Subject: Bench workstation for gel permeation clean-up

Hello,

We make sample preparation equipment for food and environmental laboratories and sell it through dealers. Chemists there clean extracts on a gel column, then evaporate the fraction by hand. We want a workstation that does it unattended: an XYZ sampler, a gel permeation chromatograph with UV detection, and a concentrator that returns the clean extract to a vial. We expect to sell 200 a year. It is a mid-priced product, so cost matters, and dealers must be able to service it with hand tools.

It must hold at least 80 vials of 4 mL, 50 of 8 mL, and 20 each of 40 and 60 mL. The glass measures 14.7 x 45, 16.7 x 60, 27.5 x 98 and 27.5 x 140 mm. Caps have pre-slit septa; allow 60 N on the needle. Going from the bottom of one vial to the bottom of any other should take no more than 10 s.

Samples of up to 10 mL are loaded whole. Our methods use a gel bed 20 mm across and 300 mm long at 5 mL/min; rate the column for 100 bar. Fractions reach 60 mL and must end below 1 mL. The concentrate must not pick up raw extract on its way back.

The solvents are ethyl acetate, cyclohexane and dichloromethane. A leak must be caught, must end the run and must stay away from the electrics. Laboratories have a fume hood, nitrogen, cooling water and a waste can under the bench.

The bench is 750 mm deep, with a shelf 750 mm above it. We can have 1,250 mm of its width. Two people carry the equipment in, so no single unit may weigh over 40 kg. The rating is 230 V, 345 W. It must meet IEC 61010-1, and the operator must be able to stop all motion and heat at once.

Regards

The designer's answer:

**What the vials and the needle ask for**

The 60 mL vial sets the vertical stroke. The needle's point rests 217 mm above the bench and must reach the glass floor at 63 mm, so Z needs 154 mm and gets 160. Four racks side by side, with a wash block to their left, need 449 mm along X and 280 mm along Y. The axes have 455 and 300.

Two load cases govern the sampler. Piercing pushes up with 60 N, at worst 415 mm in front of the X rails: 25 N m. If the needle jams sideways, the X drive stalls at about 135 N, with its screw 377 mm behind the needle: 51 N m.

**Three units in a row**

The whole weighs about 64 kg by estimate, so one frame would break the 40 kg limit. I split it into a chromatograph cabinet 310 mm wide, a concentrator of 218 and a sampler of 580. Stacking the concentrator on the cabinet would save width, but 650 + 298 = 948 mm doesn't fit under the shelf. In a row they take 1,115 mm.

**An arm that leaves the front open**

A bridge carried at both ends would be stiffer, but its front rail would stand between the operator and the racks. I use an arm held only at the rear. Its 6061 spine is a channel 45 wide and 25.5 high with 5.5 mm walls. Its second moment is 26,700 mm⁴, so 60 N at 363 mm bends it 60 × 363³ / (3 × 69,000 × 26,700) = 0.5 mm. With the arm's twist, carriage, beam plate and legs I expect about 1.2 mm at the needle, still to be tested.

The arm hangs on two 15 mm rails, 60 mm apart, with one long block on each. The pair's catalogue moment is 115 N m against 51, to be confirmed with the supplier. Two blocks in line on each rail would take 118 mm of the 520 between the legs. With the stops, 398 mm of travel would remain, which is too little.

**Force on each axis**

- X: a NEMA 23 motor at 0.9 N m on a 25 mm lead gives 2π × 0.9 / 0.025 × 0.6 = 136 N. Moving under 4 kg at 1 m/s² takes 4 N plus friction. The motor sits beside the screw on a 1:1 belt, because in line it would stand outside the leg and widen the sampler.
- Y: 0.37 N m on a 12 mm lead gives 2π × 0.37 / 0.012 × 0.5 = 97 N for a head of about 1.4 kg.
- Z: 0.22 N m on a 4 mm lead gives 2π × 0.22 / 0.004 × 0.4 = 138 N near standstill, against 60. The needle stands 57 mm beside the arm's middle, so a stall puts 8 N m of roll into the single Y block. Its rating is to be confirmed.
- Syringe: 0.27 N m on a 2 mm lead stalls near 300 N. The plunger is 51 mm from the screw, which makes 15 N m on a rail block that bears 18. Here and on Y the thrust runs through the motor's own bearings, whose rating is to be confirmed.

**A needle that outlasts its motor**

The needle is 316 tube, 2.5 mm outside and 1 mm inside. When it meets a cap, 193 mm is free between hub and guide, and it buckles at 2.05 π² × 193,000 × 1.87 / 193² = 196 N, above the stall. A 2 mm tube of the same bore would buckle at about 80 N. An acetal foot, 3.5 mm above the tallest caps, guides the needle and strips the vial off it.

**Loading 10 mL whole**

Twenty turns of steel tube with a 2 mm bore make a loop 3.6 m long, which holds 11 mL. The sample line holds another 2.5, so samples over 7 mL need two strokes of the 10 mL syringe. A larger syringe would avoid that, but would meter small final volumes less finely.

**Keeping clean extract clean**

The concentrate has its own fine tube from the concentrator to a valve on the head. It never enters the injector, the syringe barrel or the raw sample's line. A second needle would separate the two fully, but needs another Z drive on the head. I share the needle and its short tube, and wash both first in PTFE wells 80 mm deep.

**The column at 100 bar**

The tube is 316, 25 mm outside, with 1.5 mm of wall left at the thread's relief. The hoop stress there is 10 MPa × 20 / (2 × 1.5) = 67 MPa, about a third of yield. Pump, damper, injection valve and detector are bought complete.

**From 60 mL to half a millilitre**

The glass cup holds about 80 mL below its rinsing nozzle, so a whole fraction fits. Evaporating ethyl acetate at 5 mL/min takes 0.075 g/s × 400 J/g = 30 W; the heater has 50. An aluminium block at 70 °C heats only the cone and the wall above it. The stem stays cool, and a light gate there marks 0.5 mL. A controlled vacuum keeps the boiling point near 40 °C. The pumping unit stands on the bench behind, so no vapour passes through the electrics' bay.

**Solvent in front, electrics behind**

A steel bulkhead divides each cabinet. Below the wet joints in front of it lies a seamless tray with a drain and a leak sensor. Fans blow into the electrics' bays, so vapour is pushed out.

The syringe's finger needs a slot of 14 x 80 mm in the cabinet's bulkhead, through which a leaking syringe could wet the drive behind it. A strip cut from 3 mm PTFE sheet is pressed onto the finger, slides with it and covers the slot over the whole stroke; whether a film creeps in behind it is to be tested. In the concentrator the heater, its cut-out and the cup's sensors stand in front of the bulkhead, where a leak at the lid can wet them. They are sealed types, above all the cut-out, whose contact can spark.
 Each of the syringe valve's outlets has a 2 bar relief valve, since the stalled drive could make 18 bar.

**Making 200 a year**

No part justifies a die at this volume. Cases are laser-cut, bent steel with pressed-in nuts; one side panel fits left and right. Legs, carriages and head parts are milled from 6061, with dowels where alignment matters. Rack posts, nozzle and column are turned. Two head covers are printed in nylon. Doors are ABS sheet bent hot, with bonded blocks. The only tools are forms for the two drip trays and for the doors' bends.

**Wires, hose and stop**

Each unit has its own inlet, 150 W supply and one common type of controller. The Y motor's cables roll in a loop inside the beam. One nine-core cable reaches the head through an arched hose, with the two liquid lines tied outside it, where they can be changed without opening the sampler. The stop button drops a relay, shuts a transistor and disables the motor drivers, all without the processor. The detector is fed behind that relay too, since its lamp would otherwise run on. Relay and transistor are rated 10 A; the supply gives 6.25 and its fuse is 8.

The stop station is screwed to the sampler's right side, at the front. Nobody could reach it behind, and the cabinet's open door would block it on the left. The way of its lead down, along and forward takes 0.2 + 1.1 + 0.5 = 1.8 m; 2 m would leave hardly any slack, so the lead has 3.

**Building and opening it**

The beam is built up from the left leg: plate and rails, carriage, screw, right leg, then arm and head. The hood's slot is open at the left, so it slides off to the right with the arm in place. In the cabinets the bulkhead is fitted out before the sides close. The cup lifts 38 mm and comes out through the door with its tubes on.

**Check against the brief**

The changes asked for below are still missing from the model that follows; it can't be released without those for carry-over, solvents, leaks and guard.

- Vials: met, with 90, 60, 24 and 24.
- Needle force of 60 N: met by the needle, and by the drive at low speed; the force left at 50 mm/s and the stiffness are to be tested.
- Vial to vial: 3.1 + 2.0 + 3.1 = 8.2 s plus ramps, met.
- 10 mL loaded whole: the loop has the volume, in two strokes above 7 mL, but it isn't shown that nothing is lost. The sample's middle runs ahead in the tube and may leave the loop early; an air gap in front of it, or a longer loop, is to be worked out.
- Gel bed: met, 20 x 300 mm. 5 mL/min: met by a 10 mL/min pump. 100 bar: met by calculation for the tube; the full line needs a proof test.
- 60 mL fraction: met. End volume: met at 0.5 mL in the cup; the volume that reaches the vial, with the solvent that pushes it, and the evaporation rate are to be tested.
- Carry-over: missed after a full 60 mL vial, which wets 119 mm of the needle where the wells wash 80. The wash block must be about 40 mm taller; the rest is to be tested, because the needle is shared.
- Solvents: PTFE, glass and 316 resist all three. Dichloromethane swells the PEEK fittings and column seals, and ethyl acetate the FKM drip lips; these need other materials, still to be chosen.
- Leaks: caught and sensed inside both cabinets, to be tested; missed at the sampler's head, at the unions in the plinths and at the pumping unit, which have neither tray nor sensor. The deck must become a sealed tray, and each plinth must get one under its unions, as must the pumping unit, all with sensors; the cabinet's new sensor must share the present one's input, as all six are taken. A lip under the head's valve must lead its drips clear to the deck, since they would now land over the head board. Still to be worked out are the trays' drains, the seals round the rack pins in the deck, and the lip's way past the hose and the valve's leads. Hood, nitrogen, water and waste can are all used.
- Width: met, 1,185 mm with the stop station, or about 1,210 with the cabinet's door open as well. Height: met, 650.
- Depth: met, 639 mm to the back of the pumping unit, about 715 with the drain hoses; open doors swing out over the bench's front edge.
- Unit mass: about 30 kg for the heaviest, an estimate to be weighed.
- Power: (60 + 140 + 95) / 0.88 = 335 W with everything on, against 345: too close to count as met. A 60 W heater would warm up faster, but make it (60 + 140 + 105) / 0.88 = 347 W, 2 W over the rating. The supplies' efficiency of 88 % is assumed, so this is to be measured; it fails if the efficiency is below 85.5 %, and then needs better supplies.
- Stop: cuts axes, pumps, valves, heater and the detector's lamp, to be tested; the enclosed fans run on. The buyer is asked whether the fans, which keep vapour out, may run on. IEC 61010-1: missed, since the moving arm has no guard, and otherwise to be tested. It needs a clear one that stops the axes when opened, within the 40 mm of width and 35 of depth still left; the stripper foot comes 9 mm in front of the deck. What carries the guard, and how hose and racks pass it, is to be worked out.
- Hand-tool service: met by screwed covers. Volume: suits these processes. Cost: not costed.

Two more weak spots remain. The axes have no encoders, so a lost X or Y step shows only at the next homing; the controller must home both before each sample and each delivery. And ethyl acetate and dichloromethane attack ABS and paint, so a splash will mark the doors and the bulkheads. The bulkheads should be bare stainless steel; whether the doors may mark is a question for the buyer, still open.

design.py (build123d, millimetres) builds the pieces and their assembly, and ends with product, the parts list, where each made piece names the folder of its shop programs. Its other words: bodies: what moves as one, the first standing still; joins: how the copies of a body hold; joints: a tree, each at 0 in the pose drawn; stops: copies that meet at the end of a range; couples: gears, screws, belts and cables; cables: drawn only; order: each copy with the way it comes from, and how far; show: about six seconds of the product at work; slings: cloth or cord fast to two bodies; yearly: how many are made in a year; spec: the ratings, loads, sizes and flows of such a product; drives: what moves each axis; tools: tool points with their payload. Part 1 of 5:

FILE: design.py
"""Gel permeation clean-up workstation: chromatograph cabinet, concentrator and XYZ sampler."""

import math
from collections import defaultdict, namedtuple
from contextlib import contextmanager
from functools import cache
from itertools import product as every

from build123d import *


UP, DOWN, LEFT, RIGHT, FRONT, BACK = (0, 0, 1), (0, 0, -1), (-1, 0, 0), (1, 0, 0), (0, -1, 0), (0, 1, 0)
HERE = Location()


def seat(point, way, across=None):
    """A place whose z points along way: out of the work, for a screw."""
    return Plane(origin=point, z_dir=way, x_dir=across).location


def seats(way, xs, ys, zs):
    """A grid of seats; each coordinate is one number or several."""
    return [seat(p, way) for p in every(*(v if isinstance(v, (tuple, list)) else [v] for v in (xs, ys, zs)))]


def around(middle, width):
    return middle - width / 2, middle + width / 2


def row(middle, pitch, count):
    return [middle + pitch * (k - (count - 1) / 2) for k in range(count)]


def on(place, places):
    return [place * at for at in places]


def sunk(places, depth):
    return [at * Pos(0, 0, -depth) for at in places]


def behind(places, depth):
    """The same axes, looked at from the far side of a wall of that depth."""
    return [at * Rot(180, 0, 0) for at in sunk(places, depth)]


# ---------------------------------------------------------------- standard sizes
PITCH = {3: 0.5, 4: 0.7, 5: 0.8, 6: 1.0}  # metric coarse threads
CLEAR = {3: 3.4, 4: 4.5, 5: 5.5, 6: 6.6}  # clearance holes
CAP_HEAD = {3: (5.5, 2.5), 4: (7, 3), 5: (8.5, 4), 6: (10, 5)}  # ISO 4762: head and key
BUTTON_HEAD = {3: (5.7, 1.65, 2), 4: (7.6, 2.2, 2.5)}  # ISO 7380: head, height and key
COUNTERBORE = {3: 6, 4: 8}
COUNTERSINK = 6.72  # ISO 10642 M3
CLINCH = {3: (4.2, 6.3, 1.5), 4: (5.4, 7.9, 2), 6: (8.7, 11, 4)}  # self-clinching nuts: shank, body and height
NUT = {4: (7, 3.2), 5: (8, 4.7), 6: (10, 5.2)}  # ISO 4032: flats and height
BEARING = {"608": (8, 12.5, 22, 7), "695": (5, 7.6, 13, 4), "684": (4, 5.6, 9, 4)}  # bore, inner ring, outside, width
PRESS, SLIP, SNUG, LEAD_IN = -0.02, 0.02, -0.01, 0.4  # reamed holes for dowels and pressed bearings, and the chamfer of every seat
THIN, SHEET, FLANGE = 1.2, 1.5, 20  # covers, chassis and their flanges; bends have an inner radius of one thickness
CORNER = 4.5  # inside corners of milled pieces
PAD_D, PAD_T = 8, 2  # rubber end stops
Motor = namedtuple("Motor", "side length pitch pilot boss shaft reach")
NEMA17, NEMA23 = Motor(42.3, 40, 31, 22, 2, 5, 24), Motor(56.4, 56, 47.14, 38.1, 1.6, 8, 21)
NEMA23_FLANGE = 5
Rail = namedtuple("Rail", "w h pitch sink top gap wide long along across deep")
MGN9 = Rail(9, 6.5, 20, 3.5, 10, 2, 20, 28.9, 10, 15, 3)  # miniature profile rails and their blocks
MGN9H = MGN9._replace(long=39.9, along=16)  # the long block bears 18 N m; the syringe asks 10 at 200 N
MGN12 = Rail(12, 8, 25, 4.5, 13, 3, 27, 34.7, 15, 20, 3.5)
MGN15H = Rail(15, 10, 40, 4.5, 16, 4, 32, 58.8, 25, 25, 4)
SCREW_D, NUT_BARREL, NUT_LONG, NUT_FLANGE, NUT_HOLES = 8, 10.2, 10, (22, 11, 3.5), 16  # Tr8 screws, and nuts with two flats
BELT_PITCH, BELT_W, PULLEY_L, PULLEY_HUB, BELT_AT = 2, 6, 16, 7, 11.5  # GT2 belts and pulleys
SENSOR_T, SENSOR_TAIL, FLAG_D = 6, 13, 2.5  # slotted optical home switch and its flag pin
SENSOR_SCREWS = seats(UP, -9, (-4, 4), SENSOR_T)
SUPPLY, SUPPLY_HOLES = (159, 97, 30), (117, 77)  # enclosed 24 V supply
BOARD, BOARD_HOLES, BOARD_T, STANDOFF = (112, 80), (104, 72), 1.6, 10  # controller
INLET_CUT, FAN, FAN_HOLES, SOCKET_D, GLAND_D = (47.5, 27.5), (60, 25), 50, 16, 16  # IEC 60320 C14 inlet, fan, GX16 socket, M16 gland
GROMMET_HOLE, GROMMET_BORE = 20, 15
DRIVER, DRIVER_PINS, HEAT_SINK, DRIVER_Y = (20.3, 15.2), 2.5, (14, 9, 7), 20  # stepper driver on the controller
PANEL_THREAD, PANEL_NUT = (10, 1), (13, 3)  # M10 x 1 of the bulkhead unions and drains, and their nuts
CLIP_D, CLIP_W, CLIP_T, CLIP_HOLE = 7, 10, 1.2, 11.5  # nylon P-clip: bundle, band, and from the bundle's axis to the screw
CLIP_AXIS, CLIP_SCREW = CLIP_D / 2 + CLIP_T, Pos(CLIP_HOLE, 0, 2 * CLIP_T)


def motor_seats(motor, z):
    return seats(UP, around(0, motor.pitch), around(0, motor.pitch), z)


def rail_seats(rail, length):
    return seats(UP, row(0, rail.pitch, (length - 10) // rail.pitch + 1), 0, rail.h - rail.sink)


def block_seats(rail, grip):
    return seats(UP, around(0, rail.along), around(0, rail.across), rail.top + grip)


NUT_SCREWS = seats(UP, around(0, NUT_HOLES), 0, NUT_FLANGE[2])

# ---------------------------------------------------------------- sampler: base and beam, from the deck's front left corner
DECK_W, DECK_D, DECK_Z, DECK_T, SKIRT_Z = 580, 400, 52, 2.5, 3
PAN_Z = DECK_Z - DECK_T
RUNNER_W, RUNNER_Z, RUNNER_X = 20, (8, PAN_Z - SHEET), (40, DECK_W - 40)
BEAM_Y, BEAM_Z, BEAM_R, END_T = (390, 513.5), (123, 385), 20, 2
HOOD_X = (END_T, DECK_W - END_T)
SLOT_END, SLOT_Z = 545, (224, 254)  # the slot's left end is open, so that the hood slides off to the right past the arm
LEG_T, LEG_Y = 12, (466, BEAM_Y[1] - SHEET)
SPAN = (RUNNER_X[0] - RUNNER_W / 2, RUNNER_X[1] + RUNNER_W / 2)  # the legs' inner faces
LEG_OUT = (SPAN[0] - LEG_T, SPAN[1] + LEG_T)
LEG_NOTCH_Y, LEG_NOTCH_Z = 473, (140, 278)  # the Y motor and its cable loop pass the left leg here
RUNNER_Y = (5, LEG_Y[1])
RUNNER_TOP_SCREWS = seats(UP, 0, row(DECK_D / 2, 180, 3), DECK_Z)
RUNNER_FEET = seats(DOWN, 0, (45, 450), RUNNER_Z[0])
LEG_FOOT_SCREWS, LEG_FOOT_DOWELS = [(477, 18), (501, 38)], [(477, 38), (501, 18)]  # y and z
DOWEL_IN, DOWEL_SLOT = 14, (6.5, 4.05, 7)  # of two dowels, the second lies in a slot in the leg that points at the first
PLATE_Y, PLATE_Z, LAND = (446, 466), (276, 376), 1.5  # beam plate, thick against twist, with a land that the rails lie against
PLATE_SCREW_Z, PLATE_DOWEL_Z = (286, 366), (311, 341)
BAFFLE_Y, BAFFLE_Z, BAFFLE_CRANK = 475, (BEAM_Z[0] + SHEET + 1, PLATE_Z[0], 310), 25  # from floor to beam plate, it keeps fingers and splashes from the electrics
BAFFLE_WAY = (275, 335), 19  # a notch in its foot for the axes' cables, 140 from the nearest mains part
BAFFLE_SCREWS = seats(BACK, row(DECK_W / 2 + 20, 200, 3), PLATE_Y[1] + THIN, 302)
END_CAP_SCREWS, END_CAP_POST = [(500, 145), (500, 365), (406, 364)], LEG_OUT[0] - END_T  # y and z, and their standoffs
HOOD_TOP_Y, HOOD_FRONT_Z, REAR_SCREW_Z = (430, 495), 309, (140, 255, 370)
LEG_X = [x + LEG_T / 2 for x in (LEG_OUT[0], SPAN[1])]
HOOD_TOP_SCREWS = seats(UP, LEG_X, HOOD_TOP_Y, BEAM_Z[1])
HOOD_FRONT_SCREWS = seats(FRONT, LEG_X, BEAM_Y[0], HOOD_FRONT_Z)
HOOD_LOW_SCREW = seat((LEG_X[0], BEAM_Y[0], 133), FRONT)  # holds the band under the slot
BEAM_REAR_SCREWS = seats(BACK, LEG_X, BEAM_Y[1], REAR_SCREW_Z)


def leg_seats(hand, points, depth=0):
    """Seats on the outer face of the left (0) or right (1) leg, or depth further out."""
    way = (LEFT, RIGHT)[hand]
    return [seat((LEG_OUT[hand] + way[0] * depth, y, z), way) for y, z in points]


PLATE_SCREWS, PLATE_DOWELS = ([(sum(PLATE_Y) / 2, z) for z in zs] for zs in (PLATE_SCREW_Z, PLATE_DOWEL_Z))

# ---------------------------------------------------------------- X axis
X_TRAVEL, X_LEAD, X_SCREW_D, X_TEETH, X_CENTRES = 455, 25, 12, 40, 160  # drive
X_AXIS = (408, sum(PLATE_Z) / 2)  # the screw's y and z
X_RAIL_L, X_RAIL_Z = 518, around(X_AXIS[1], 60)
X_RAILS = [seat((DECK_W / 2, PLATE_Y[0], z), FRONT, RIGHT) for z in X_RAIL_Z]
X_SCREW = seat((SPAN[1], *X_AXIS), RIGHT, FRONT)  # on the fixed bearing's shoulder
X_BEARINGS = [seat((SPAN[0], *X_AXIS), LEFT, FRONT), X_SCREW]
RETAINER, RETAINER_HOLES, BEARING_LIP = (27, 44, 2), 34, 19
RETAINER_SCREWS = seats(DOWN, 0, around(0, RETAINER_HOLES), -RETAINER[2])
X_SPACER, BELT_LEAN, BELT_SLACK = 4, 7, 3  # the belt leans back by degrees, and the motor slides to tighten it
X_BELT = X_SCREW * Pos(0, 0, BEARING["608"][3] + X_SPACER) * Rot(0, 0, 90 + BELT_LEAN)
X_PULLEYS = [X_BELT, X_BELT * Pos(X_CENTRES, 0, 0)]
X_MOTOR_SHAFT = X_PULLEYS[1] * Pos(0, 0, -BEARING["608"][3] - X_SPACER)
X_MOTOR = X_MOTOR_SHAFT * Rot(0, 0, 180 - BELT_LEAN)
X_MOTOR_SCREWS = on(X_MOTOR, behind(motor_seats(NEMA23, 0), NEMA23_FLANGE))
X_SENSOR = seat((65, PLATE_Y[0] - LAND, X_AXIS[1]), FRONT, RIGHT)
X_SENSOR_WAY = 42  # its cable's hole

# ---------------------------------------------------------------- X carriage and arm, from the arm's middle
ARM_X, ARM_W, ARM_WALL, ARM_SLOT, ARM_Y = 35, 50, 2, 34, (4, BEAM_Y[0] - 1)
ARM = Pos(ARM_X, 0, 0)
SPINE_W, SPINE_WALL, SPINE_Z, SPINE_FLOOR = 45, 5.5, (SLOT_Z[0] + ARM_WALL, 251.5), 231
LEDGE_Y, LEDGE_Z = 367, 241  # the spine's solid root
CARRIAGE_X, CARRIAGE_Y, CARRIAGE_Z = (-2, 57), (422, PLATE_Y[0] - MGN15H.top), (206, 274, 374)
SHELF_Y, CARRIAGE_WAY, CARRIAGE_WAY_D = 394, (27, 258), 9  # shelf under the spine, and the sensor cable's hole
CHEEK_X, BRIDGE_Z, RIB_X = 33, (270, 300), (0, 9)  # as deep as the shelf, these lead the arm's moment round the Y motor to both blocks
MOVING_CLIP = seat((38, CARRIAGE_Y[1], 219), BACK, UP)  # the rolling cable loop is gripped at both ends
FIXED_CLIP = seat((310, CARRIAGE_Y[1] + CLIP_AXIS, BEAM_Z[0] + SHEET), UP, BACK)
X_BLOCKS = [seat((sum(CARRIAGE_X) / 2, PLATE_Y[0], z), FRONT, RIGHT) for z in X_RAIL_Z]
X_BLOCK_GRIP = 4.5, 26.5  # in the carriage's plate, and in its bridge
X_BLOCK_SCREWS, X_BRIDGE_SCREWS = ([at for place in X_BLOCKS for at in on(place, block_seats(MGN15H, grip)) if (at.position.Z < BRIDGE_Z[1]) == bridged]
                                   for bridged, grip in enumerate(X_BLOCK_GRIP))
X_PADS = [seat((x, sum(CARRIAGE_Y) / 2, X_AXIS[1]), way) for x, way in zip(SPAN, (LEFT, RIGHT))]
X_FLAG = seat((X_SENSOR.position.X - ARM_X, CARRIAGE_Y[1], X_AXIS[1]), BACK)
NUT_BLOCK_X, NUT_BLOCK_H, X_NUT_BARREL, X_NUT_FLANGE = (11, 43), 44, (18, 25), (34, 24, 5)
X_NUT = seat((NUT_BLOCK_X[1], *X_AXIS), RIGHT, UP)
X_NUT_HOLES = seats(UP, around(0, 22.5), around(0, 13), X_NUT_FLANGE[2])
NUT_BLOCK_SCREWS = seats(FRONT, sum(CARRIAGE_X) / 2, SHELF_Y + 4.5, around(X_AXIS[1], 29))
SPINE_SCREWS = seats(DOWN, (0, 15), (402, 416), CARRIAGE_Z[0])  # clear of the left leg
SPINE_DOWEL, SPINE_SLOT = seat((-7, CARRIAGE_Y[1], 232), BACK), (4.05, 11, 9)  # the shelf sets the arm's height, a pin in a slot its place along X
Y_TRAVEL, Y_LEAD, Y_AXIS_Z, Y_RAIL_L, Y_RAIL_Y, Y_BLOCK_Y = 300, 12, 248.5, 340, 186, 336  # drive
Y_MOTOR = seat((0, CARRIAGE_Y[1], Y_AXIS_Z), FRONT, UP)
Y_MOTOR_SCREWS = on(Y_MOTOR, motor_seats(NEMA17, 4.5))
Y_RAIL, Y_BLOCK = (seat((0, y, SPINE_FLOOR), UP, BACK) for y in (Y_RAIL_Y, Y_BLOCK_Y))
ARM_CAP_Y = 15
Y_BEARING = seat((0, ARM_CAP_Y, Y_AXIS_Z), BACK)
ARM_CAP_SCREWS = seats(DOWN, (-10, 10), 10, SLOT_Z[0])
SLEEVE_SCREWS = seats(DOWN, around(0, SPINE_W - SPINE_WALL), row(242, 70, 5), SLOT_Z[0])  # they make sleeve and spine bend as one
Y_PADS = [seat((11, ARM_CAP_Y, Y_AXIS_Z), FRONT), seat((11, LEDGE_Y, 236), BACK)]
Y_SENSOR, Y_SENSOR_BAY = seat((-12.6, 377, LEDGE_Z), UP, FRONT), ((-19.6, 0), (369, 395))

# ---------------------------------------------------------------- Y carriage and head
RIDER_W, RIDER_Y, RIDER_Z = 32, (318, 354, 364), (233, SPINE_FLOOR + MGN12.top, 256)  # Y carriage
Y_BLOCK_SCREWS = on(Y_BLOCK, block_seats(MGN12, 7))
Y_NUT = seat((0, RIDER_Y[2], Y_AXIS_Z), BACK, RIGHT)
Y_FLAG = seat((Y_SENSOR.position.X, RIDER_Y[2], LEDGE_Z + SENSOR_T / 2), BACK)
HEAD_X, HEAD_Y, HEAD_Z = (-34, -24, 26, 48), (305, 357, 384), (262, 307, 442, 464)  # foot box, tower, column; rear box; steps
HEAD_WALL, HEAD_GAP = 1.8, 0.2
HEAD_MID = (HEAD_Y[0] + HEAD_Y[1]) / 2
HEAD_IN = (HEAD_X[0] + 2, HEAD_X[1] + 2, HEAD_Y[0] + 2, HEAD_Y[1] - 2, HEAD_Y[2] - 2)  # the room inside the covers
BRACKET_T, BRACKET_TOP, LUG_T, LUG_Y, LUG_TOP = 7, 326, 7, (314, 355), 272
HEAD_PAD = 2  # the cover's left screws are sunk, so that the head stays inside the sampler's left edge
BRACKET_SCREWS = seats(UP, (-12, 12), around(Y_BLOCK_Y, 29), HEAD_Z[0])
BRACKET_DOWELS = seats(UP, (-12, 12), Y_BLOCK_Y, HEAD_Z[0])
COLUMN_SCREWS = seats(LEFT, HEAD_X[2] - BRACKET_T, (316, 332), (280, 304))
COLUMN_DOWELS = seats(LEFT, HEAD_X[2] - BRACKET_T, (316, 332), 292)
HEAD_COVER_SCREWS = seats(LEFT, HEAD_X[0] + HEAD_PAD, (322, 347), 267) + seats(BACK, HEAD_X[2] - BRACKET_T / 2, HEAD_Y[1], 318)
COLUMN_Z, POCKET_Z, COLUMN_WALL, COLUMN_FLOOR = (219, 436), (225, 427), 3, 32
Z_TRAVEL, Z_LEAD, Z_TEETH, Z_CENTRES, Z_AXIS, Z_RAIL_L, Z_RAIL_Y = 160, 4, 16, 40, (40.5, 320), 196, 342  # drive
Z_SCREW = Pos(*Z_AXIS, COLUMN_Z[1])
Z_SPACER = 7
Z_BELT = Z_SCREW * Pos(0, 0, Z_SPACER) * Rot(0, 0, 180 - math.degrees(math.asin((HEAD_MID - Z_AXIS[1]) / Z_CENTRES)))
Z_PULLEYS = [Z_BELT, Z_BELT * Pos(Z_CENTRES, 0, 0)]
Z_MOTOR_SHAFT = Z_PULLEYS[1] * Pos(0, 0, -Z_SPACER)
Z_MOTOR = Pos(Z_MOTOR_SHAFT.position)
Z_MOTOR_SCREWS = on(Z_MOTOR, motor_seats(NEMA17, HEAD_Z[2] - COLUMN_Z[1]))
Z_LOW_BEARING = Pos(*Z_AXIS, COLUMN_Z[0])  # in the stripper foot, which is set to the screw before it is tightened
TOP_PLATE_SCREWS = seats(UP, 29.5, (311, HEAD_MID), HEAD_Z[2]) + seats(UP, 44, 332, HEAD_Z[2])
HEAD_CAP_SCREWS = [seat((x, y, HEAD_Z[3] - 7), UP) for x, y in ((-17, HEAD_MID), (22.5, 310.5))]
SIDE_COVER_T = 1
SIDE_COVER_SCREWS = seats(RIGHT, HEAD_X[3] + SIDE_COVER_T, around(HEAD_MID, 42), (222, 431.5))
SLIDE_X, SLIDE_Y, SLIDE_Z, SLIDE_T, NECK_W = (33, 47.5), (309, 331, 353.2), (388, 412, 424), 3.5, 8
Z_RAIL, Z_BLOCK = (seat((COLUMN_FLOOR, Z_RAIL_Y, z), RIGHT, UP) for z in (sum(POCKET_Z) / 2, (SLIDE_Z[0] + SLIDE_Z[2]) / 2))
Z_BLOCK_SCREWS = on(Z_BLOCK, block_seats(MGN9, SLIDE_T))
Z_NUT = seat((*Z_AXIS, SLIDE_Z[1]), UP, BACK)
Z_PADS = [seat((43.5, 335, z), way) for z, way in zip(POCKET_Z, (DOWN, UP))]
Z_SENSOR = Pos(45, Z_RAIL_Y, HEAD_Z[2])
Z_FLAG = Pos(Z_SENSOR.position.X, Z_RAIL_Y, SLIDE_Z[2])
Z_SENSOR_WAY, BUSH = 24.6, (5.4, 7, 8.4)  # its cable goes down through a bush: bore, hole and collar
Z_BUSH = Pos(Z_SENSOR_WAY + 0.8, Z_RAIL_Y, HEAD_Z[2])
HOLDER_X, HOLDER_Y, HOLDER_Z = (51, 67), (322, 350), (SLIDE_Z[0], 438)
HOLDER_SCREWS = seats(RIGHT, HOLDER_X[0] + 9, Z_RAIL_Y, (394, 412))
NEEDLE_AT, NEEDLE_D, NEEDLE_WALL, NEEDLE_Z, NEEDLE_POINT = (57, HEAD_MID), 2.5, 0.75, (219.5, 440), 60  # it buckles at 195 N, and Z stalls at 140
HUB_THREAD, HUB_IN, HUB_HEXAGON, HUB_PORT, HUB_SOCKET, HUB_STEM = 6, 8, (10, 12), 7, NEEDLE_D + 0.1, (6, 28)  # the stem is the sample tube's long fitting
HUB = Pos(*NEEDLE_AT, HOLDER_Z[1])
HUB_TOP = HUB * Pos(0, 0, HUB_HEXAGON[1])
FOOT_X, FOOT_Y, FOOT_Z, GUIDE = 64, around(HEAD_MID, 80), 209, (8, 225, NEEDLE_D + 0.2)  # stripper foot; its guide's diameter, top and bore
FOOT_SCREWS = seats(DOWN, 29.5, around(HEAD_MID, 38), FOOT_Z + 3.5)
HOSE_D, HOSE_HEAD = 9, Pos(-20, 370, HEAD_Z[1])  # its bore of 7 takes one cable of 5
COLLECTOR = seat((29.5, HEAD_Y[1], 385), BACK, LEFT)  # behind the column, this valve joins the needle to the sample line or to the concentrate's own
COLLECTOR_X, COLLECTOR_H, COLLECTOR_Z, COLLECTOR_COIL = (-3.5, 21.5), 30, (1, 10, 19), (16, 22)
COLLECTOR_SCREWS, COLLECTOR_TOP = seats(UP, 0, around(0, 20), COLLECTOR_Z[2]), seat((12, COLLECTOR_H / 2, COLLECTOR_Z[1]), BACK)
COLLECTOR_PORTS = [seat((COLLECTOR_X[0], 0, COLLECTOR_Z[1]), LEFT), *seats(FRONT, (17, 6), -COLLECTOR_H / 2, COLLECTOR_Z[1])]  # needle; sample line, open without current; concentrate
COLLECTOR_BUSH = Pos(2, 362.5, HEAD_Z[1])  # for its leads
HEAD_BOARD_SIZE, HEAD_SPACER = (40, 22), 6
HEAD_BOARD = Pos(-4, 370, HEAD_Z[0] + HEAD_SPACER)
HEAD_BOARD_SCREWS = seats(UP, around(0, 32), -7, BOARD_T)

# ---------------------------------------------------------------- racks and wash block
RACK_W, RACK_D, RACK_T, RACK_H, RACK_POSTS = 108, 286, 2, 132, (97, 272)
RACKS = [Pos(x, 170, DECK_Z) for x in row(340, 111, 4)]
POST_D, POST_STUD, POST_PIN = 8, (4, 7), (5, 6)  # diameter; thread and length; locating pin
PIN_TIP = 1.2  # the pin's cone finds its hole from 2 mm aside
Vial = namedtuple("Vial", "d h cap cap_h hole columns rows pitch floor")
VIALS = {4: Vial(14.7, 45, 15, 9, 15.2, 6, 15, (16.5, 17), 92), 8: Vial(16.7, 60, 18, 10, 17.4, 5, 12, (20, 21.5), 92),
         40: Vial(27.5, 98, 28, 14, 28.5, 3, 8, (34, 34), 54), 60: Vial(27.5, 140, 28, 14, 28.5, 3, 8, (34, 34), 10)}  # by millilitres
VIAL_WALL, VIAL_CAP_TOP = 1.1, 1.5
POST_SEATS = seats(UP, around(0, RACK_POSTS[0]), around(0, RACK_POSTS[1]), 0)
WASH_SIZE, WASH_BASIN, WASH_WELL, WASH_PITCH = (54, 100, 103), (36, 82, 10), (12, 90), 27
WASH = Pos(ARM_X + NEEDLE_AT[0], 202, DECK_Z)
WASH_SCREWS = [seat((x, y, -DECK_T - SHEET), DOWN) for x, y in ((-17, -38), (17, 38))]
WASH_DRAIN = seat((0, WASH_SIZE[1] / 2, 18), BACK)


def vial_seats(vial):
    return seats(UP, row(0, vial.pitch[0], vial.columns), row(0, vial.pitch[1], vial.rows), 0)


def post_length(vial):
    return (RACK_H - vial.floor) / 2 - RACK_T


# ---------------------------------------------------------------- both cabinets, from the middle of the front face
Case = namedtuple("Case", "name at w d h door_end window lamps sill lintel levels")
TALL = Case("Cabinet", Pos(-380, 15, 0), 310, 520, 650, 71.5, (-72, 367, 34, 156), 6, 128, 38, 3)
LOW = Case("Concentrator", Pos(-112, 10, 0), 218, 410, 298, 109, (-4, 140, 32, 111), 4, 80, 28, 2)
PLINTH_Z, FRONT_R, DOOR_T, DOOR_BACK, DOOR_GAP, CAP_T = (4, 54), 35, 4, 41, 1.5, 6
FLOOR_Z = PLINTH_Z[1]
FRAME_Y, BULKHEAD_Y, NUT_IN = (47.5, 49), (150, 151.5), 11
WASHER_T, PIVOT, PIN, DOOR_OPENS = 0.8, (15, 19), (4, 14), 95  # door pivots, from the front left corner
DOOR_BLOCK, BLOCK_PIN, CATCH, MAGNET = (62, 26, 10), (50, 15), (20, 12), (8, 3)
STAY_BLOCK, STAY_X, STAY_Y, EYE_T, ROPE_D = (20, 28, 16), 115, (22, 40), 1.5, 1.2  # a lanyard ends the door's swing
DOOR_NOSE, GLASS_T, GLASS_LAP, WINDOW_R = 70, 3, 6, 6
REVEAL_T, REVEAL_BEVEL = 19, 3  # the tall cabinet's pane lies at the back of a bevelled recess
LAMP_PITCH, LAMP_Z, LAMP_D, LAMP_BOARD_Y, LAMP_STANDOFF = 38, 30, 3, (8, 30), 20
LEVEL_FOOT = (25, 8.5, 50)
TRAY_Y, TRAY_H, TRAY_T, TRAY_R, TRAY_DRAFT = (76, BULKHEAD_Y[0] - 2), 14, 1.8, 8, 5  # drip trays
LIP_Z, LIP_REACH = (TRAY_H + FLOOR_Z + 1, 78), 8  # a lip leads what runs down the bulkhead into the tray
UNION_PLATE, UNION_WINDOW, UNION_PITCH, UNION_Z, UNION_ENDS, WASTE_Z = (124, 30), (100, 20), 20, 28, (-14, 10), 20
BUFFER = 15  # rubber mounts
DOOR_BUFFER = Pos(30, DOOR_T + BUFFER / 2, FLOOR_Z + BUFFER)  # the door shuts against it, under its catch


def depth_row(case):
    return row((FRAME_Y[1] + case.d - SHEET) / 2, (case.d - 110) / (case.levels - 1), case.levels)


def height_row(case):
    return row((FLOOR_Z + case.h - THIN) / 2, (case.h - 110) / (case.levels - 1), case.levels)


def side_seats(case, way):
    """The screws that go into the side panels' flanges from below, above, the front or the back."""
    xs = around(0, case.w - 2 * NUT_IN)
    if way in (UP, DOWN):
        return seats(way, xs, depth_row(case), case.h if way == UP else FLOOR_Z - SHEET)
    return seats(way, xs, FRAME_Y[0] if way == FRONT else case.d, height_row(case))


def side_nuts(case):
    return [at for way in (UP, DOWN, FRONT, BACK) for at in behind(side_seats(case, way), THIN + (THIN if way == UP else SHEET))]


def side_places(case):
    y, z = (FRAME_Y[1] + case.d - SHEET) / 2, (FLOOR_Z + case.h - THIN) / 2
    return [seat((-case.w / 2, y, z), RIGHT, BACK), seat((case.w / 2, y, z), LEFT, FRONT)]


def bulkhead_seats(case, way):
    return seats(way, around(0, case.w - 90), BULKHEAD_Y[0] + NUT_IN + 1, case.h if way == UP else FLOOR_Z - SHEET)


def plinth_seats(case):
    return [at for way in (LEFT, RIGHT) for at in seats(way, way[0] * case.w / 2, depth_row(case), FLOOR_Z - 12)]


def foot_seats(case):
    return seats(DOWN, around(0, case.w - 54), (62, case.d - 50), FLOOR_Z - SHEET)


def cap_seats(case):
    return seats(UP, row(0, (case.w - 116) / (case.levels - 1), case.levels), 36, case.h)


def lamp_seats(case):
    return seats(FRONT, row(0, LAMP_PITCH, case.lamps), 0, LAMP_Z)


def lamp_board_place(case):
    return seat((0, sum(LAMP_BOARD_Y) / 2, FLOOR_Z - LAMP_STANDOFF), DOWN, RIGHT)


def lamp_board_seats(case):
    return seats(UP, row(0, 2 * LAMP_PITCH, case.lamps // 2), -5, BOARD_T)


def lamp_port(case):
    return lamp_board_seats(case)[0].position.X + LAMP_PITCH, -4


def door_z(case):
    return FLOOR_Z + WASHER_T, case.h - CAP_T - 1


def door_blocks(case, hand):
    """The lower and the upper corner block of the left (0) or right (1) front."""
    zs = (door_z(case)[0], door_z(case)[1] - DOOR_BLOCK[2])
    return [Pos(case.w / 2, 0, z + DOOR_BLOCK[2]) * Rot(0, 180, 0) if hand else Pos(-case.w / 2, 0, z) for z in zs]


def pin_points(case):
    """The door's pivot, then the pins that hold the tall cabinet's fixed front."""
    return [(PIVOT[0] - case.w / 2, PIVOT[1])] + [(case.w / 2 - x, y) for x, y in (PIVOT, BLOCK_PIN) if case is TALL]


def stay_place(case):
    """The lanyard's block, on the door's lower edge."""
    return Pos(STAY_X - case.w / 2, 0, door_z(case)[0])


STAY_EYES = [Pos(0, STAY_Y[0], STAY_BLOCK[2]), Pos(0, STAY_Y[1], -WASHER_T)]  # on that block, and on the floor


def catch_place(case):
    return seat((DOOR_BUFFER.position.X, DOOR_T, case.h - 19), BACK, RIGHT)


def floor_ways(case):
    """Grommets in the floor: for the tubes, in front of the drip tray, and for the lamps' cable."""
    return [Pos(case.w / 2 - 55, 62, FLOOR_Z), Pos(34 - case.w / 2, 190, FLOOR_Z)]


def waste_exit(case):
    return seat((floor_ways(case)[0].position.X, case.d, WASTE_Z), BACK)


def tray_x(case):
    return around(0, case.w - 2 * FLANGE - 4)


def tray_drain(case):
    return Pos(floor_ways(case)[0].position.X, 125, FLOOR_Z + TRAY_T)


def union_plate_place(case):
    """Every tube that comes from outside parts at this plate, which comes out with the tubes' ends."""
    return seat((case.w / 2 - 140, case.d, UNION_Z), BACK, RIGHT)


UNIONS, UNION_PLATE_SCREWS = seats(UP, row(0, UNION_PITCH, 5), 0, SHEET), seats(UP, around(0, UNION_PLATE[0] - 12), 0, SHEET)


# ---------------------------------------------------------------- the electrics on the three rear panels
Kit = namedtuple("Kit", "supply board inlet earth sockets fans")


def kit(y, supply, board, inlet, earth, sockets, fans):
    """Places on a rear panel's inner face at y, given by x and z; their z points into the case."""
    place = lambda p: seat((p[0], y - SHEET, p[1]), FRONT, RIGHT)
    return Kit(place(supply), place(board), place(inlet), place(earth), [place(p) for p in sockets], [place(p) for p in fans])


BEAM_KIT = kit(BEAM_Y[1], (390, 190), (220, 320), (510, 265), (455, 265), [(90, 200), (120, 200)], [(120, 335)])
KITS = {TALL: kit(TALL.d, (-6, 130), (-31, 330), (55, 215), (0, 215), [(-60, 215), (-30, 215)], [(80, 420)]),
        LOW: kit(LOW.d, (-6, 110), (-31, 236), (55, 183), (0, 177), [(-48, 177), (-22, 177)], [(56, 245)])}
PUMP_SOCKET = KITS[LOW].sockets[0] * Pos(-26, 0)
HOSE_BEAM = seat((372, BEAM_Y[1], 280), BACK)
STOP_BOX = (110, 70, 55)
STOP_STATION = Pos(DECK_W + STOP_BOX[1] / 2, 60, 1) * Rot(0, 0, 90)  # on a lead of 3 m, at the sampler's right side; the bench, 1 below it, catches a hard blow
STOP_SCREWS = seats(BACK, around(0, 80), STOP_BOX[1] / 2, 25)  # on the side that lies against the base pan
SUPPLY_SCREWS = seats(DOWN, around(0, SUPPLY_HOLES[0]), around(0, SUPPLY_HOLES[1]), -SHEET)
BOARD_SEATS = seats(UP, around(0, BOARD_HOLES[0]), around(0, BOARD_HOLES[1]), 0)
BOARD_PORTS = {"motor": [(x, 34) for x in row(-10, 22, 3)], "power": [(36, 34)], "output": [(x, -34) for x in row(3, 13, 7)],
               "sensor": [(-50, y) for y in row(0, 10, 6)], "bus": [(50, 20.5), (50, 3)], "lamps": [(50, -18)], "detector": [(42, 18)]}  # the controller's keyed sockets
HEAD_PORTS = {"hose": (-7.5, 4), "motor": (11.5, 4), "sensor": (-1, -5.5), "valve": (8, -5.5)}
FAN_SCREWS = seats(DOWN, around(0, FAN_HOLES), around(0, FAN_HOLES), -SHEET)


# ---------------------------------------------------------------- the wet parts on the bulkheads
def wet(x, z):
    """A place on a bulkhead's front face."""
    return seat((x, BULKHEAD_Y[0], z), FRONT, RIGHT)


def from_behind(pitch, wall=SHEET):
    return seats(DOWN, around(0, pitch), 0, -wall)


def rim_ports(size, height, *ways):
    """Ports in the sides of a unit on the bulkhead, whose BACK is upward."""
    return [seat((way[0] * size[0] / 2, way[1] * size[1] / 2, height), way) for way in ways]


VALVE, VALVE_COIL, VALVE_HOLES, VALVE_PORT = (34, 32, 30), (19, 34), 26, 18  # three-way solenoid valve; its ports' height
VALVE_PORTS = COMMON, OPEN, SHUT = [  # without current the common port is joined to the open one, with current to the shut one
    seat((0, -VALVE[1] / 2, VALVE_PORT), FRONT), seat((-VALVE[0] / 2, 0, VALVE_PORT), LEFT), seat((VALVE[0] / 2, 0, VALVE_PORT), RIGHT)]
FITTING_H, CAPILLARY_D, FINE_BORE, TUBE_D = 11, 1.6, 0.5, 3.2  # tube of 1/16 inch, its bore where the concentrate runs, and PTFE tube of 1/8 inch
LOW_PORT, HIGH_PORT, HIGH_PITCH, PORT_DEPTH = 6, 4.83, 0.794, 7  # M6, and 10-32 UNF for the steel capillaries
PLASTIC_PORT = 14  # depth of the threads in PTFE
SYRINGE_X, SYRINGE_STROKE, SYRINGE_LEAD = TALL.window[0], 60, 2
SYRINGE = TALL.at * Pos(SYRINGE_X, 0, 0)  # the syringe drive's pieces are drawn from the barrel's middle
DRIVE_W, DRIVE_Y, DRIVE_Z, MOUNT_T, MOUNT_D = 60, (BULKHEAD_Y[1], BULKHEAD_Y[1] + 8), (264, 478), 8, 47
DRIVE_AXIS_Y, MOUNT_Z, FINGER_W, FINGER_Z = 183, (269, 381), 12, (340, 352)
PUSHER_X, PUSHER_Y, PUSHER_Z = (-24, 8, 33), (DRIVE_Y[1] + MGN9.top, 196), (FINGER_Z[0], 364, 378)
BARREL_Y, BARREL_D, BARREL_BORE, BARREL_L = BULKHEAD_Y[0] - VALVE_PORT, 19, 14.6, 81
SYRINGE_VALVE = wet(0, 463)
BARREL = Pos(0, BARREL_Y, SYRINGE_VALVE.position.Z - VALVE[1] / 2)
PLUNGER = Pos(0, BARREL_Y, FINGER_Z[1])
PLUNGER_SCREWS = seats(DOWN, 0, BARREL_Y, FINGER_Z[0])
SYRINGE_RAIL_L = 102
SYRINGE_RAIL, SYRINGE_BLOCK = (seat((21, DRIVE_Y[1], z), BACK, UP) for z in (329, 359))
SYRINGE_BLOCK_SCREWS = on(SYRINGE_BLOCK, block_seats(MGN9H, 17.5))
SYRINGE_MOTOR = seat((0, DRIVE_AXIS_Y, MOUNT_Z[1] + MOUNT_T), DOWN, RIGHT)
SYRINGE_MOTOR_SCREWS = on(SYRINGE_MOTOR, motor_seats(NEMA17, 4.5))
SYRINGE_BEARING = Pos(0, DRIVE_AXIS_Y, MOUNT_Z[0] + MOUNT_T)
SYRINGE_NUT = seat((0, DRIVE_AXIS_Y, PUSHER_Z[1]), UP, BACK)
SYRINGE_SENSOR = seat((-19, DRIVE_Y[1], 345), BACK, DOWN)
SYRINGE_FLAG = seat((-19, PUSHER_Y[0], 345), FRONT)
SYRINGE_PADS = [seat((18, 180, z), way) for z, way in ((MOUNT_Z[0] + MOUNT_T, DOWN), (MOUNT_Z[1], UP))]
MOUNT_SCREWS = [seats(FRONT, (-24, 24), DRIVE_Y[0] + 4.5, z + MOUNT_T / 2) for z in MOUNT_Z]
DRIVE_SCREWS = seats(FRONT, -22, BULKHEAD_Y[0], (300, 420)) + seats(FRONT, 22, BULKHEAD_Y[0], 420)
FINGER_SLOT = (FINGER_W + 2, 276, 356)
STRIP_Y = (BULKHEAD_Y[0] - 3.2, BULKHEAD_Y[0] - 0.2)  # the strip that covers this slot
PUMP, PUMP_FOOT, PUMP_HOLES, PUMP_WINDOW = Pos(-30, 215, FLOOR_Z + BUFFER), (130, 100, 4), (110, 80), (116, 92)
PUMP_HEADS, PUMP_HEAD_Z, PUMP_HEAD_Y, PUMP_TOP, CHECK_Y, CHECK_SPAN = around(0, 60), 105, (-105, -40), 130, -93, 72
PUMP_NECK, PUMP_COVER = 30, (140, 54)  # two half covers close the window round the pump's necks
PUMP_COVERS = [wet(PUMP.position.X, PUMP.position.Z + PUMP_HEAD_Z) * Rot(0, 0, a) for a in (0, 180)]
PUMP_COVER_SCREWS = seats(UP, around(0, PUMP_COVER[0] - 12), 28, 0)
DAMPER, GAUGE, PURGE, LOOP, BACK_PRESSURE = wet(-5, 262), wet(60, 262), wet(60, 190), wet(15, 345), wet(-35, 520)
SYRINGE_RELIEFS = [wet(5, SYRINGE_VALVE.position.Z), wet(-113, 400) * Rot(0, 0, 90)]  # one on each of the syringe valve's outlets
DAMPER_SIZE, GAUGE_SIZE, RELIEF_SIZE, LOOP_SIZE, WET_HOLES = (60, 30), (34, 22, 24), (34, 22, 26), (64, 34), 24
LOOP_LAYERS, LOOP_TURNS, LOOP_PITCH = 2, 10, 3.3  # of 1/8 inch tube with a bore of 2, so that a sample of 10 mL is loaded whole
PURGE_KNOB = 18, (GAUGE_SIZE[2], GAUGE_SIZE[2] + 16)  # on a block of the gauge's size
SPRING_HOUSING = 16, (RELIEF_SIZE[2], RELIEF_SIZE[2] + 14)  # of the relief and back-pressure valves and the regulator
HIGH_PORT_Z = 13
DAMPER_PORTS, GAUGE_PORTS = rim_ports([DAMPER_SIZE[0]] * 2, HIGH_PORT_Z, BACK, LEFT), rim_ports(GAUGE_SIZE, HIGH_PORT_Z, FRONT, BACK)  # in and out
RELIEF_PORTS, UPRIGHT_PORTS = rim_ports(RELIEF_SIZE, VALVE_PORT, LEFT, RIGHT, BACK), rim_ports(RELIEF_SIZE, VALVE_PORT, FRONT, BACK)
THROUGH_PORTS, SENSOR_STEM = RELIEF_PORTS[:2], (11, (-22, 0))
INJECTOR, INJECTOR_BOX, INJECTOR_HEAD, INJECTOR_HOLES = wet(15, 425), (60, 90), (36, 30), 46
INJECTOR_SCREWS = seats(UP, around(0, INJECTOR_HOLES), around(0, INJECTOR_HOLES), 0)
INJECTOR_TURN, INJECTOR_FLAG, INJECTOR_BACK = 60, 20, -SHEET - INJECTOR_BOX[1]  # from load to inject; the flag pin's radius; the rear face
INJECTOR_SENSORS = [Rot(0, 0, a) * seat((INJECTOR_FLAG, 0, INJECTOR_BACK), DOWN, way) for a, way in ((0, BACK), (INJECTOR_TURN, FRONT))]
FRACTION_VALVE, SOLVENT_VALVE = wet(-85, 560), wet(-112, 250) * Rot(0, 0, 90)
LEAK_SENSORS, LEAK_SIZE, LEAK_PROBE = {TALL: wet(70, 92), LOW: wet(-68, 92)}, (34, 12, 22), (12, 15)  # its probe: diameter, and distance from the wall
SHELF_W, SHELF_Z, SHELF_H = 240, 502, FLANGE + 2
SHELF_RAIL_W, SHELF_RAIL_Y = TALL.w - 10, TALL.d - SHEET - THIN  # between the side panels; the shelf slides in over it
SHELF_RAIL_SCREWS = seats(BACK, around(0, TALL.w - 2 * NUT_IN), TALL.d - SHEET, SHELF_Z - SHELF_H - 13)
SHELF_SCREWS = {way: seats(way, around(0, 150), y, SHELF_Z - 12) for way, y in ((FRONT, BULKHEAD_Y[0]), (BACK, TALL.d))}
DETECTOR, DETECTOR_SIZE, CELL = Pos(25, 315, SHELF_Z), (170, 300, 110), (36, 40, 58)  # flow cell: diameter, reach and height
DETECTOR_SCREWS = seats(DOWN, around(0, 140), around(0, 260), -SHEET)
GEL_D, GEL_BORE, GEL_L, GEL_PITCH, GEL_THREAD_L, FRIT = 25, 20, 300, 1.5, 15, (23, 2)  # column tube, M25 x 1.5
GEL_CAP, GEL_CAP_DEPTH, FRIT_SEAT, SPREADER = (32, 28), 16, (23.1, 1.5), (19, 0.4)  # hexagon bar and length; the frit's recess; the cone that spreads the flow
GEL_PORT, GEL_PORT_PITCH, GEL_PORT_DRILL, GEL_PORT_DEPTH = 6.35, 0.907, 5.5, (7.5, 9)  # 1/4-28 UNF flat-bottom port for 1/16 inch tube: thread, and floor
GEL_PASSAGE, FERRULE = 1.2, (4.5, 3)  # the ferrule and the tube's end seal on that floor, round the passage
GEL = Pos(112, 122, 190)
GEL_ENDS = [GEL * Rot(180, 0, 0), GEL * Pos(0, 0, GEL_L)]
GEL_CLIPS = [wet(GEL.position.X, GEL.position.Z + z) for z in (40, GEL_L - 22)]
CUP_AT, CUP_D, CUP_WALL, CUP_RIM, STEM_D = (LOW.window[0], 104), 56, 2, (66, 4), 12
CUP, CUP_Z, STEM_FLOOR = Pos(*CUP_AT, 0), (85, 114, 136, 188), (87, 91)  # the stem ends in a cone
CUP_LIFT, CUP_OUT = 38, 160  # lifted so far, the cup comes forward through the door, with its lid and all its tubes on
JACKET_W, JACKET_Z, JACKET_BORE, JACKET_SLOT, INSULATOR = 70, (109.5, 152), CUP_D + 0.4, 16, 4  # the cup's cone lies in this heated block
JACKET_SCREWS = seats(DOWN, around(0, 54), around(0, 28), JACKET_Z[0] - INSULATOR - SHEET)
HEATER, THERMISTOR, CUT_OUT = (seat((-JACKET_W / 2, y, z), LEFT) for y, z in ((27, 118), (14, 128), (24, 141)))
HEATER_SIZE, PROBE_STUD, THERMISTOR_SIZE, CUT_OUT_SIZE = (6, 40), 5, (5.5, 6), (15, 12)
HEATER_SCREW = seat((-15, HEATER.position.Y, HEATER.position.Z - HEATER_SIZE[0] / 2 - 6), DOWN)
STAND_Z = (79, JACKET_Z[0] - INSULATOR)
STAND_SCREWS = seats(FRONT, around(CUP_AT[0], 50), BULKHEAD_Y[0] - SHEET, (85, 95))
LEVEL_T = 8
LEVEL_SENSOR = CUP * Pos(0, 0, STAND_Z[1] - SHEET - LEVEL_T)  # its beam passes beside the dip tube, and marks 0.5 mL
LEVEL_SCREWS = seats(DOWN, around(0, 14), 16, 0)
SLEEVE_FLANGE, SLEEVE_THREAD, SLEEVE_H, SLEEVE_BORE, SLEEVE_SEAT = (84, 8), (74, 2), 27, CUP_D + 1, (CUP_RIM[0] + 1, 16)
CUP_SLEEVE = CUP * Pos(0, 0, CUP_Z[3] - CUP_RIM[1] - 1 - SLEEVE_SEAT[1])  # a loose collar under the rim
CORD, GROOVE = 2.5, (54, 3.3, 1.9)  # the O-ring on the cup's rim, and its groove: inner diameter, width and depth
PLUG_FLANGE, PLUG_SPIGOT, PLUG_BOSS, PLUG_NECK, PLUG_SHIELD, PORT_R = (CUP_RIM[0], 10), (51.4, 5), (44, 8), (12, 4.15), (36, 2.5), 14
CUP_PLUG = CUP * Pos(0, 0, CUP_Z[3])
PLUG_Z = -PLUG_SPIGOT[1] - PLUG_NECK[1] - PLUG_SHIELD[1], PLUG_FLANGE[1] + PLUG_BOSS[1]
PLUG_PORTS = RINSE_PORT, FRACTION_PORT, GAS_PORT, VAPOUR_PORT, DIP_PORT = [Pos(0, 0, PLUG_Z[1])] + [Rot(0, 0, a) * Pos(PORT_R, 0, PLUG_Z[1]) for a in (0, 90, 180, 270)]
RING_D, RING_H, RING_TOP = SLEEVE_FLANGE[0], 22, 5  # screw cap
CUP_RING = CUP_PLUG * Pos(0, 0, PLUG_FLANGE[1])
RINSE, RINSE_IN, RINSE_HEXAGON, RINSE_NOSE, RINSE_BORE, JET_D = seat((0, 0, PLUG_Z[0]), DOWN), 15, (8, 4), (6, 11), (3, 9.5), 0.4  # the rinse needle, from its shoulder
JETS = [Rot(0, 0, 30 * k) * seat((RINSE_NOSE[0] / 2, 0, (6.5, 8)[k % 2]), RIGHT) for k in range(12)]
DIP_TOP, DIP_CRANK, DIP_R, DIP_GAP = 57, 30, 10, 1.5  # the dip tube: first straight, angle and radius of its crank, and its end over the stem's tip
DIP = CUP_PLUG * DIP_PORT * Pos(0, 0, FITTING_H)
DIP_SLANT = (PORT_R - 2 * DIP_R * (1 - math.cos(math.radians(DIP_CRANK)))) / math.sin(math.radians(DIP_CRANK))
DIP_END = DIP.position.Z - STEM_FLOOR[0] - DIP_GAP - DIP_TOP - 2 * DIP_R * math.sin(math.radians(DIP_CRANK)) - DIP_SLANT * math.cos(math.radians(DIP_CRANK))
CUP_VALVES = [wet(68, 252) * Rot(0, 0, -90), wet(-68, 252) * Rot(0, 0, 90)]  # gas and exhaust
SELECTOR, SELECTOR_H, SELECTOR_COILS = wet(68, 108), 56, seats(UP, 0, around(0, 28), 0)  # two three-way valves in one block; without current it shuts the cup off
SELECTOR_PORTS = TO_SAMPLER, TO_DIP, TO_SYRINGE, TO_RINSE = seats(UP, around(0, 16), around(0, 28), VALVE[2])
VACUUM_GAUGE, REGULATOR, CUP_RELIEF, LEAD_WAY = wet(4, 278), wet(68, 175), wet(-80, 168), wet(-68, 118)  # the last is a grommet for the heater's and sensors' leads
VACUUM, VACUUM_FOOT, VACUUM_FEET = Pos(-105, 575, BUFFER), (150, 110, 3), (126, 86)  # the pumping unit stands on the bench, behind the concentrator
CATCH_POT, CATCH_POT_SIZE, CONDENSER, CONDENSER_SIZE = Pos(-38, 28, VACUUM_FOOT[2]), (44, 90), Pos(34, 28, VACUUM_FOOT[2]), (50, 200)


def mount_seats(holes):
    return seats(UP, around(0, holes[0]), around(0, holes[1]), 0)


PUMP_MOUNTS = on(PUMP, mount_seats(PUMP_HOLES))


# ================================================================ features that the pieces share
ON_FLOOR, HANGING = (Align.CENTER, Align.CENTER, Align.MIN), (Align.CENTER, Align.CENTER, Align.MAX)


def level(z):
    return Plane.XY.offset(z)


def side(x):
    return Plane.YZ.offset(x)


def facing(y):
    return Plane.XZ.offset(-y)


def block(xs, ys, zs, mode=Mode.ADD):
    with Locations((xs[0], ys[0], zs[0])):
        Box(xs[-1] - xs[0], ys[-1] - ys[0], zs[-1] - zs[0], align=Align.MIN, mode=mode)


def rod(d, zs, places=(HERE,), mode=Mode.ADD):
    with Locations(*sunk(places, -zs[0])):
        Cylinder(d / 2, zs[1] - zs[0], align=ON_FLOOR, mode=mode)

def outline(plane, corners):
    """A sketch through corners (u, v), or (u, v, radius) where they are rounded."""
    with BuildSketch(plane) as sketch:
        with BuildLine():
            Polyline(*[c[:2] for c in corners], close=True)
        make_face()
        for corner in corners:
            if len(corner) > 2 and corner[2]:
                fillet(sketch.vertices().sort_by_distance(corner[:2])[0], corner[2])
    return sketch.sketch


def rectangle(plane, us, vs, radius=0):
    return outline(plane, [(us[i], vs[j], radius) for i, j in ((0, 0), (-1, 0), (-1, -1), (0, -1))])


def turned(corners, mode=Mode.ADD):
    """A body of revolution about z through corners (radius, z)."""
    revolve(outline(Plane.XZ, corners), Axis.Z, mode=mode)


def hexagon(flats, zs, place=HERE, mode=Mode.ADD):
    with BuildSketch(Plane(place).offset(zs[0])) as sketch:
        RegularPolygon(flats / 2, 6, major_radius=False)
    extrude(sketch.sketch, zs[1] - zs[0], mode=mode)


def slots(places, length, width, depth, turn=0):
    with BuildSketch(*[Plane(at) for at in places]) as sketch:
        SlotOverall(length, width, rotation=turn)
    extrude(sketch.sketch, -depth, mode=Mode.SUBTRACT)


def drill(places, d, depth, start=0):
    """Holes down from each seat, beginning start below it."""
    rod(d, (-start - depth, -start), places, Mode.SUBTRACT)


def countersink(places, d, top, start=0):
    with Locations(*sunk(places, start)):
        Cone(d / 2, top / 2, (top - d) / 2, align=HANGING, mode=Mode.SUBTRACT)


def ream(places, d, depth, start=0, blind=False):
    """Reamed or bored seats, with a lead-in; a blind one is drilled a little deeper."""
    drill(places, d, depth, start)
    countersink(places, d, d + 2 * LEAD_IN, start)
    if blind:
        drill(places, round(d - 0.2, 1), 1, start + depth)


def tap(places, d, depth, start=0, blind=True):
    """Tapped holes; a blind one is drilled two and a half pitches deeper."""
    drill(places, d, depth, start)
    if blind:
        drill(places, d - PITCH[d], 2.5 * PITCH[d], start + depth)


def counterbore(places, d, grip, sink):
    """Clearance holes for screws whose heads lie sink under the face."""
    drill(places, CLEAR[d], grip)
    drill(places, COUNTERBORE[d], sink, -sink)


def bearing_seat(place, name, lip, depth, fit=0):
    ream([place], BEARING[name][2] + fit, BEARING[name][3])
    drill([place], lip, depth)


def flange(start, end, out, way, height, t):
    """A square bend along the outer corner from start to end: the sheet comes along out and goes on along way."""
    start, end, out, way = (Vector(v) for v in (start, end, out, way))
    plane = Plane(origin=start, x_dir=out, z_dir=out.cross(way))
    section = outline(plane, [(-3 * t, 0), (0, 0, 2 * t), (0, height), (-t, height), (-t, t, t), (-3 * t, t)])
    extrude(section, (end - start).length, dir=(end - start).normalized())


def tray(plane, us, vs, t, flanges):
    """A sheet whose outer face lies on the plane, with flanges {side: height, or (height, from, to)} and relieved corners."""
    back = lambda name: 3 * t * (name in flanges)
    web = {"u": (us[0] + back("-u"), us[1] - back("+u")), "v": (vs[0] + back("-v"), vs[1] - back("+v"))}
    extrude(rectangle(plane, web["u"], web["v"]), t, dir=plane.z_dir)
    for name, size in flanges.items():
        high, along_v = name[0] == "+", name[1] == "u"
        height, *span = size if isinstance(size, tuple) else (size, *web["v" if along_v else "u"])
        ends = [plane.from_local_coords((us[high], s) if along_v else (s, vs[high])) for s in span]
        flange(*ends, (plane.x_dir if along_v else plane.y_dir) * (1 if high else -1), plane.z_dir, height, t)


def kit_holes(kit):
    """The cut-outs of a rear panel."""
    drill(behind(on(kit.supply, SUPPLY_SCREWS), SHEET), CLEAR[3], SHEET)
    drill(on(kit.board, BOARD_SEATS), CLINCH[3][0], SHEET)
    extrude(rectangle(Plane(kit.inlet), around(0, INLET_CUT[0]), around(0, INLET_CUT[1]), 1), SHEET, dir=BACK, mode=Mode.SUBTRACT)
    drill([kit.earth], 4, SHEET)
    drill(kit.sockets, SOCKET_D + 0.2, SHEET)
    for fan in kit.fans:
        drill(on(fan, FAN_SCREWS), CLEAR[4], SHEET)
        for v in row(0, 7, 7):
            slots([fan * Pos(0, v)], round(2 * math.sqrt(28**2 - v**2)), 4, SHEET)


def sensor_holes(place, depth, blind=False):
    tap(on(place, SENSOR_SCREWS), 3, depth, SENSOR_T, blind)


def nut_seat(place, depth):
    """The bore and the two tapped holes for a Tr8 nut."""
    drill([place], NUT_BARREL + 0.2, depth)
    countersink([place], NUT_BARREL + 0.2, NUT_BARREL + 1)
    tap(on(place, NUT_SCREWS), 3, 7.5, NUT_FLANGE[2])


# ================================================================ sampler: base and beam
def make_base_pan():
    height = PAN_Z - SKIRT_Z
    between = (RUNNER_X[0] + RUNNER_W, RUNNER_X[1] - RUNNER_W)
    with BuildPart() as pan:
        tray(Plane((0, DECK_D, PAN_Z), RIGHT, DOWN), (0, DECK_W), (0, DECK_D), SHEET, {"-u": height, "+u": height, "+v": height, "-v": (height, *between)})
        skirt = (SKIRT_Z, PAN_Z - 2 * SHEET)
        block((0, DECK_W), (0, SHEET), skirt)  # ears close the front corners
        for x in (0, DECK_W - SHEET):
            block((x, x + SHEET), (SHEET + 0.5, 4 * SHEET), skirt)
        for x in RUNNER_X:
            drill(on(Pos(x, 0), RUNNER_TOP_SCREWS), CLEAR[4], SHEET, DECK_T)
        drill(on(WASH, WASH_SCREWS), CLEAR[4], SHEET)
        drill(sunk(on(STOP_STATION, STOP_SCREWS), -SHEET), CLEAR[4], SHEET)
        for rack in RACKS:
            drill(on(rack, POST_SEATS), POST_PIN[0] + 1.5, SHEET, DECK_T)  # room for the racks' pins
    return pan.part


def make_deck():
    with BuildPart() as deck:
        extrude(rectangle(level(PAN_Z), (0.5, DECK_W - 0.5), (0.5, DECK_D), 2), DECK_T)
        for x in RUNNER_X:
            drill(on(Pos(x, 0), RUNNER_TOP_SCREWS), CLEAR[4], DECK_T)
        drill(on(WASH, WASH_SCREWS), CLEAR[4], DECK_T, SHEET)
        for rack in RACKS:
            drill(on(rack, POST_SEATS), POST_PIN[0] + 0.3, DECK_T)  # the racks' locating pins
    return deck.part


def make_runner():
    with BuildPart() as runner:
        block(around(0, RUNNER_W), RUNNER_Y, RUNNER_Z)
        tap(RUNNER_TOP_SCREWS, 4, 10, DECK_T + SHEET)
        tap(RUNNER_FEET, 6, 14)
        tap([seat((RUNNER_W / 2, y, z), RIGHT) for y, z in LEG_FOOT_SCREWS], 6, RUNNER_W, blind=False)
        for way in (LEFT, RIGHT):  # one piece serves both sides
            ream([seat((way[0] * RUNNER_W / 2, y, z), way) for y, z in LEG_FOOT_DOWELS], 4 + PRESS, RUNNER_W)
    return runner.part


def leg(hand):
    """An upright: a slim post below the beam, a side plate inside it."""
    front, low, top = BEAM_Y[0] + SHEET, BEAM_Z[0] + SHEET, BEAM_Z[1] - SHEET
    notch = [(front, LEG_NOTCH_Z[1]), (LEG_NOTCH_Y, LEG_NOTCH_Z[1], 8), (LEG_NOTCH_Y, LEG_NOTCH_Z[0], 8), (front, LEG_NOTCH_Z[0])] * (not hand)
    mine = lambda places: [at for at in places if abs(at.position.X - LEG_X[hand]) < 1]
    with BuildPart() as upright:
        extrude(outline(side(LEG_X[hand] - LEG_T / 2), [(LEG_Y[0], RUNNER_Z[0]), (LEG_Y[1], RUNNER_Z[0]), (LEG_Y[1], top), (front, top, BEAM_R),
                                                       *notch, (front, low, 4), (LEG_Y[0], low, 8)]), LEG_T, dir=RIGHT)
        drill(leg_seats(hand, LEG_FOOT_SCREWS), CLEAR[6], LEG_T)
        drill(leg_seats(hand, PLATE_SCREWS), CLEAR[5], LEG_T)
        for first, second in (behind(leg_seats(hand, pair), LEG_T) for pair in (LEG_FOOT_DOWELS, PLATE_DOWELS)):
            ream([first], 4 + SLIP, LEG_T)
            slots([seat(second.position, (RIGHT, LEFT)[hand], first.position - second.position)], *DOWEL_SLOT)
        tap(leg_seats(hand, END_CAP_SCREWS), 3, LEG_T, blind=False)
        bearing_seat(X_BEARINGS[hand] * Rot(180, 0, 0), "608", BEARING_LIP, LEG_T)
        tap(on(X_BEARINGS[hand], RETAINER_SCREWS), 3, LEG_T, RETAINER[2], blind=False)
        tap(mine([*HOOD_TOP_SCREWS, HOOD_LOW_SCREW, *BEAM_REAR_SCREWS]), 3, 8, SHEET)
        tap(mine(HOOD_FRONT_SCREWS), 4, 8, SHEET)
        if hand:  # slots in which the motor tightens the belt
            slots([X_MOTOR * Pos(0, 0, LEG_T)], NEMA23.pilot + 0.4 + BELT_SLACK, NEMA23.pilot + 0.4, LEG_T)
            slots(on(X_MOTOR, motor_seats(NEMA23, LEG_T)), CLEAR[5] + BELT_SLACK, CLEAR[5], LEG_T)
    return upright.part


def make_left_leg():
    return leg(0)


def make_right_leg():
    return leg(1)
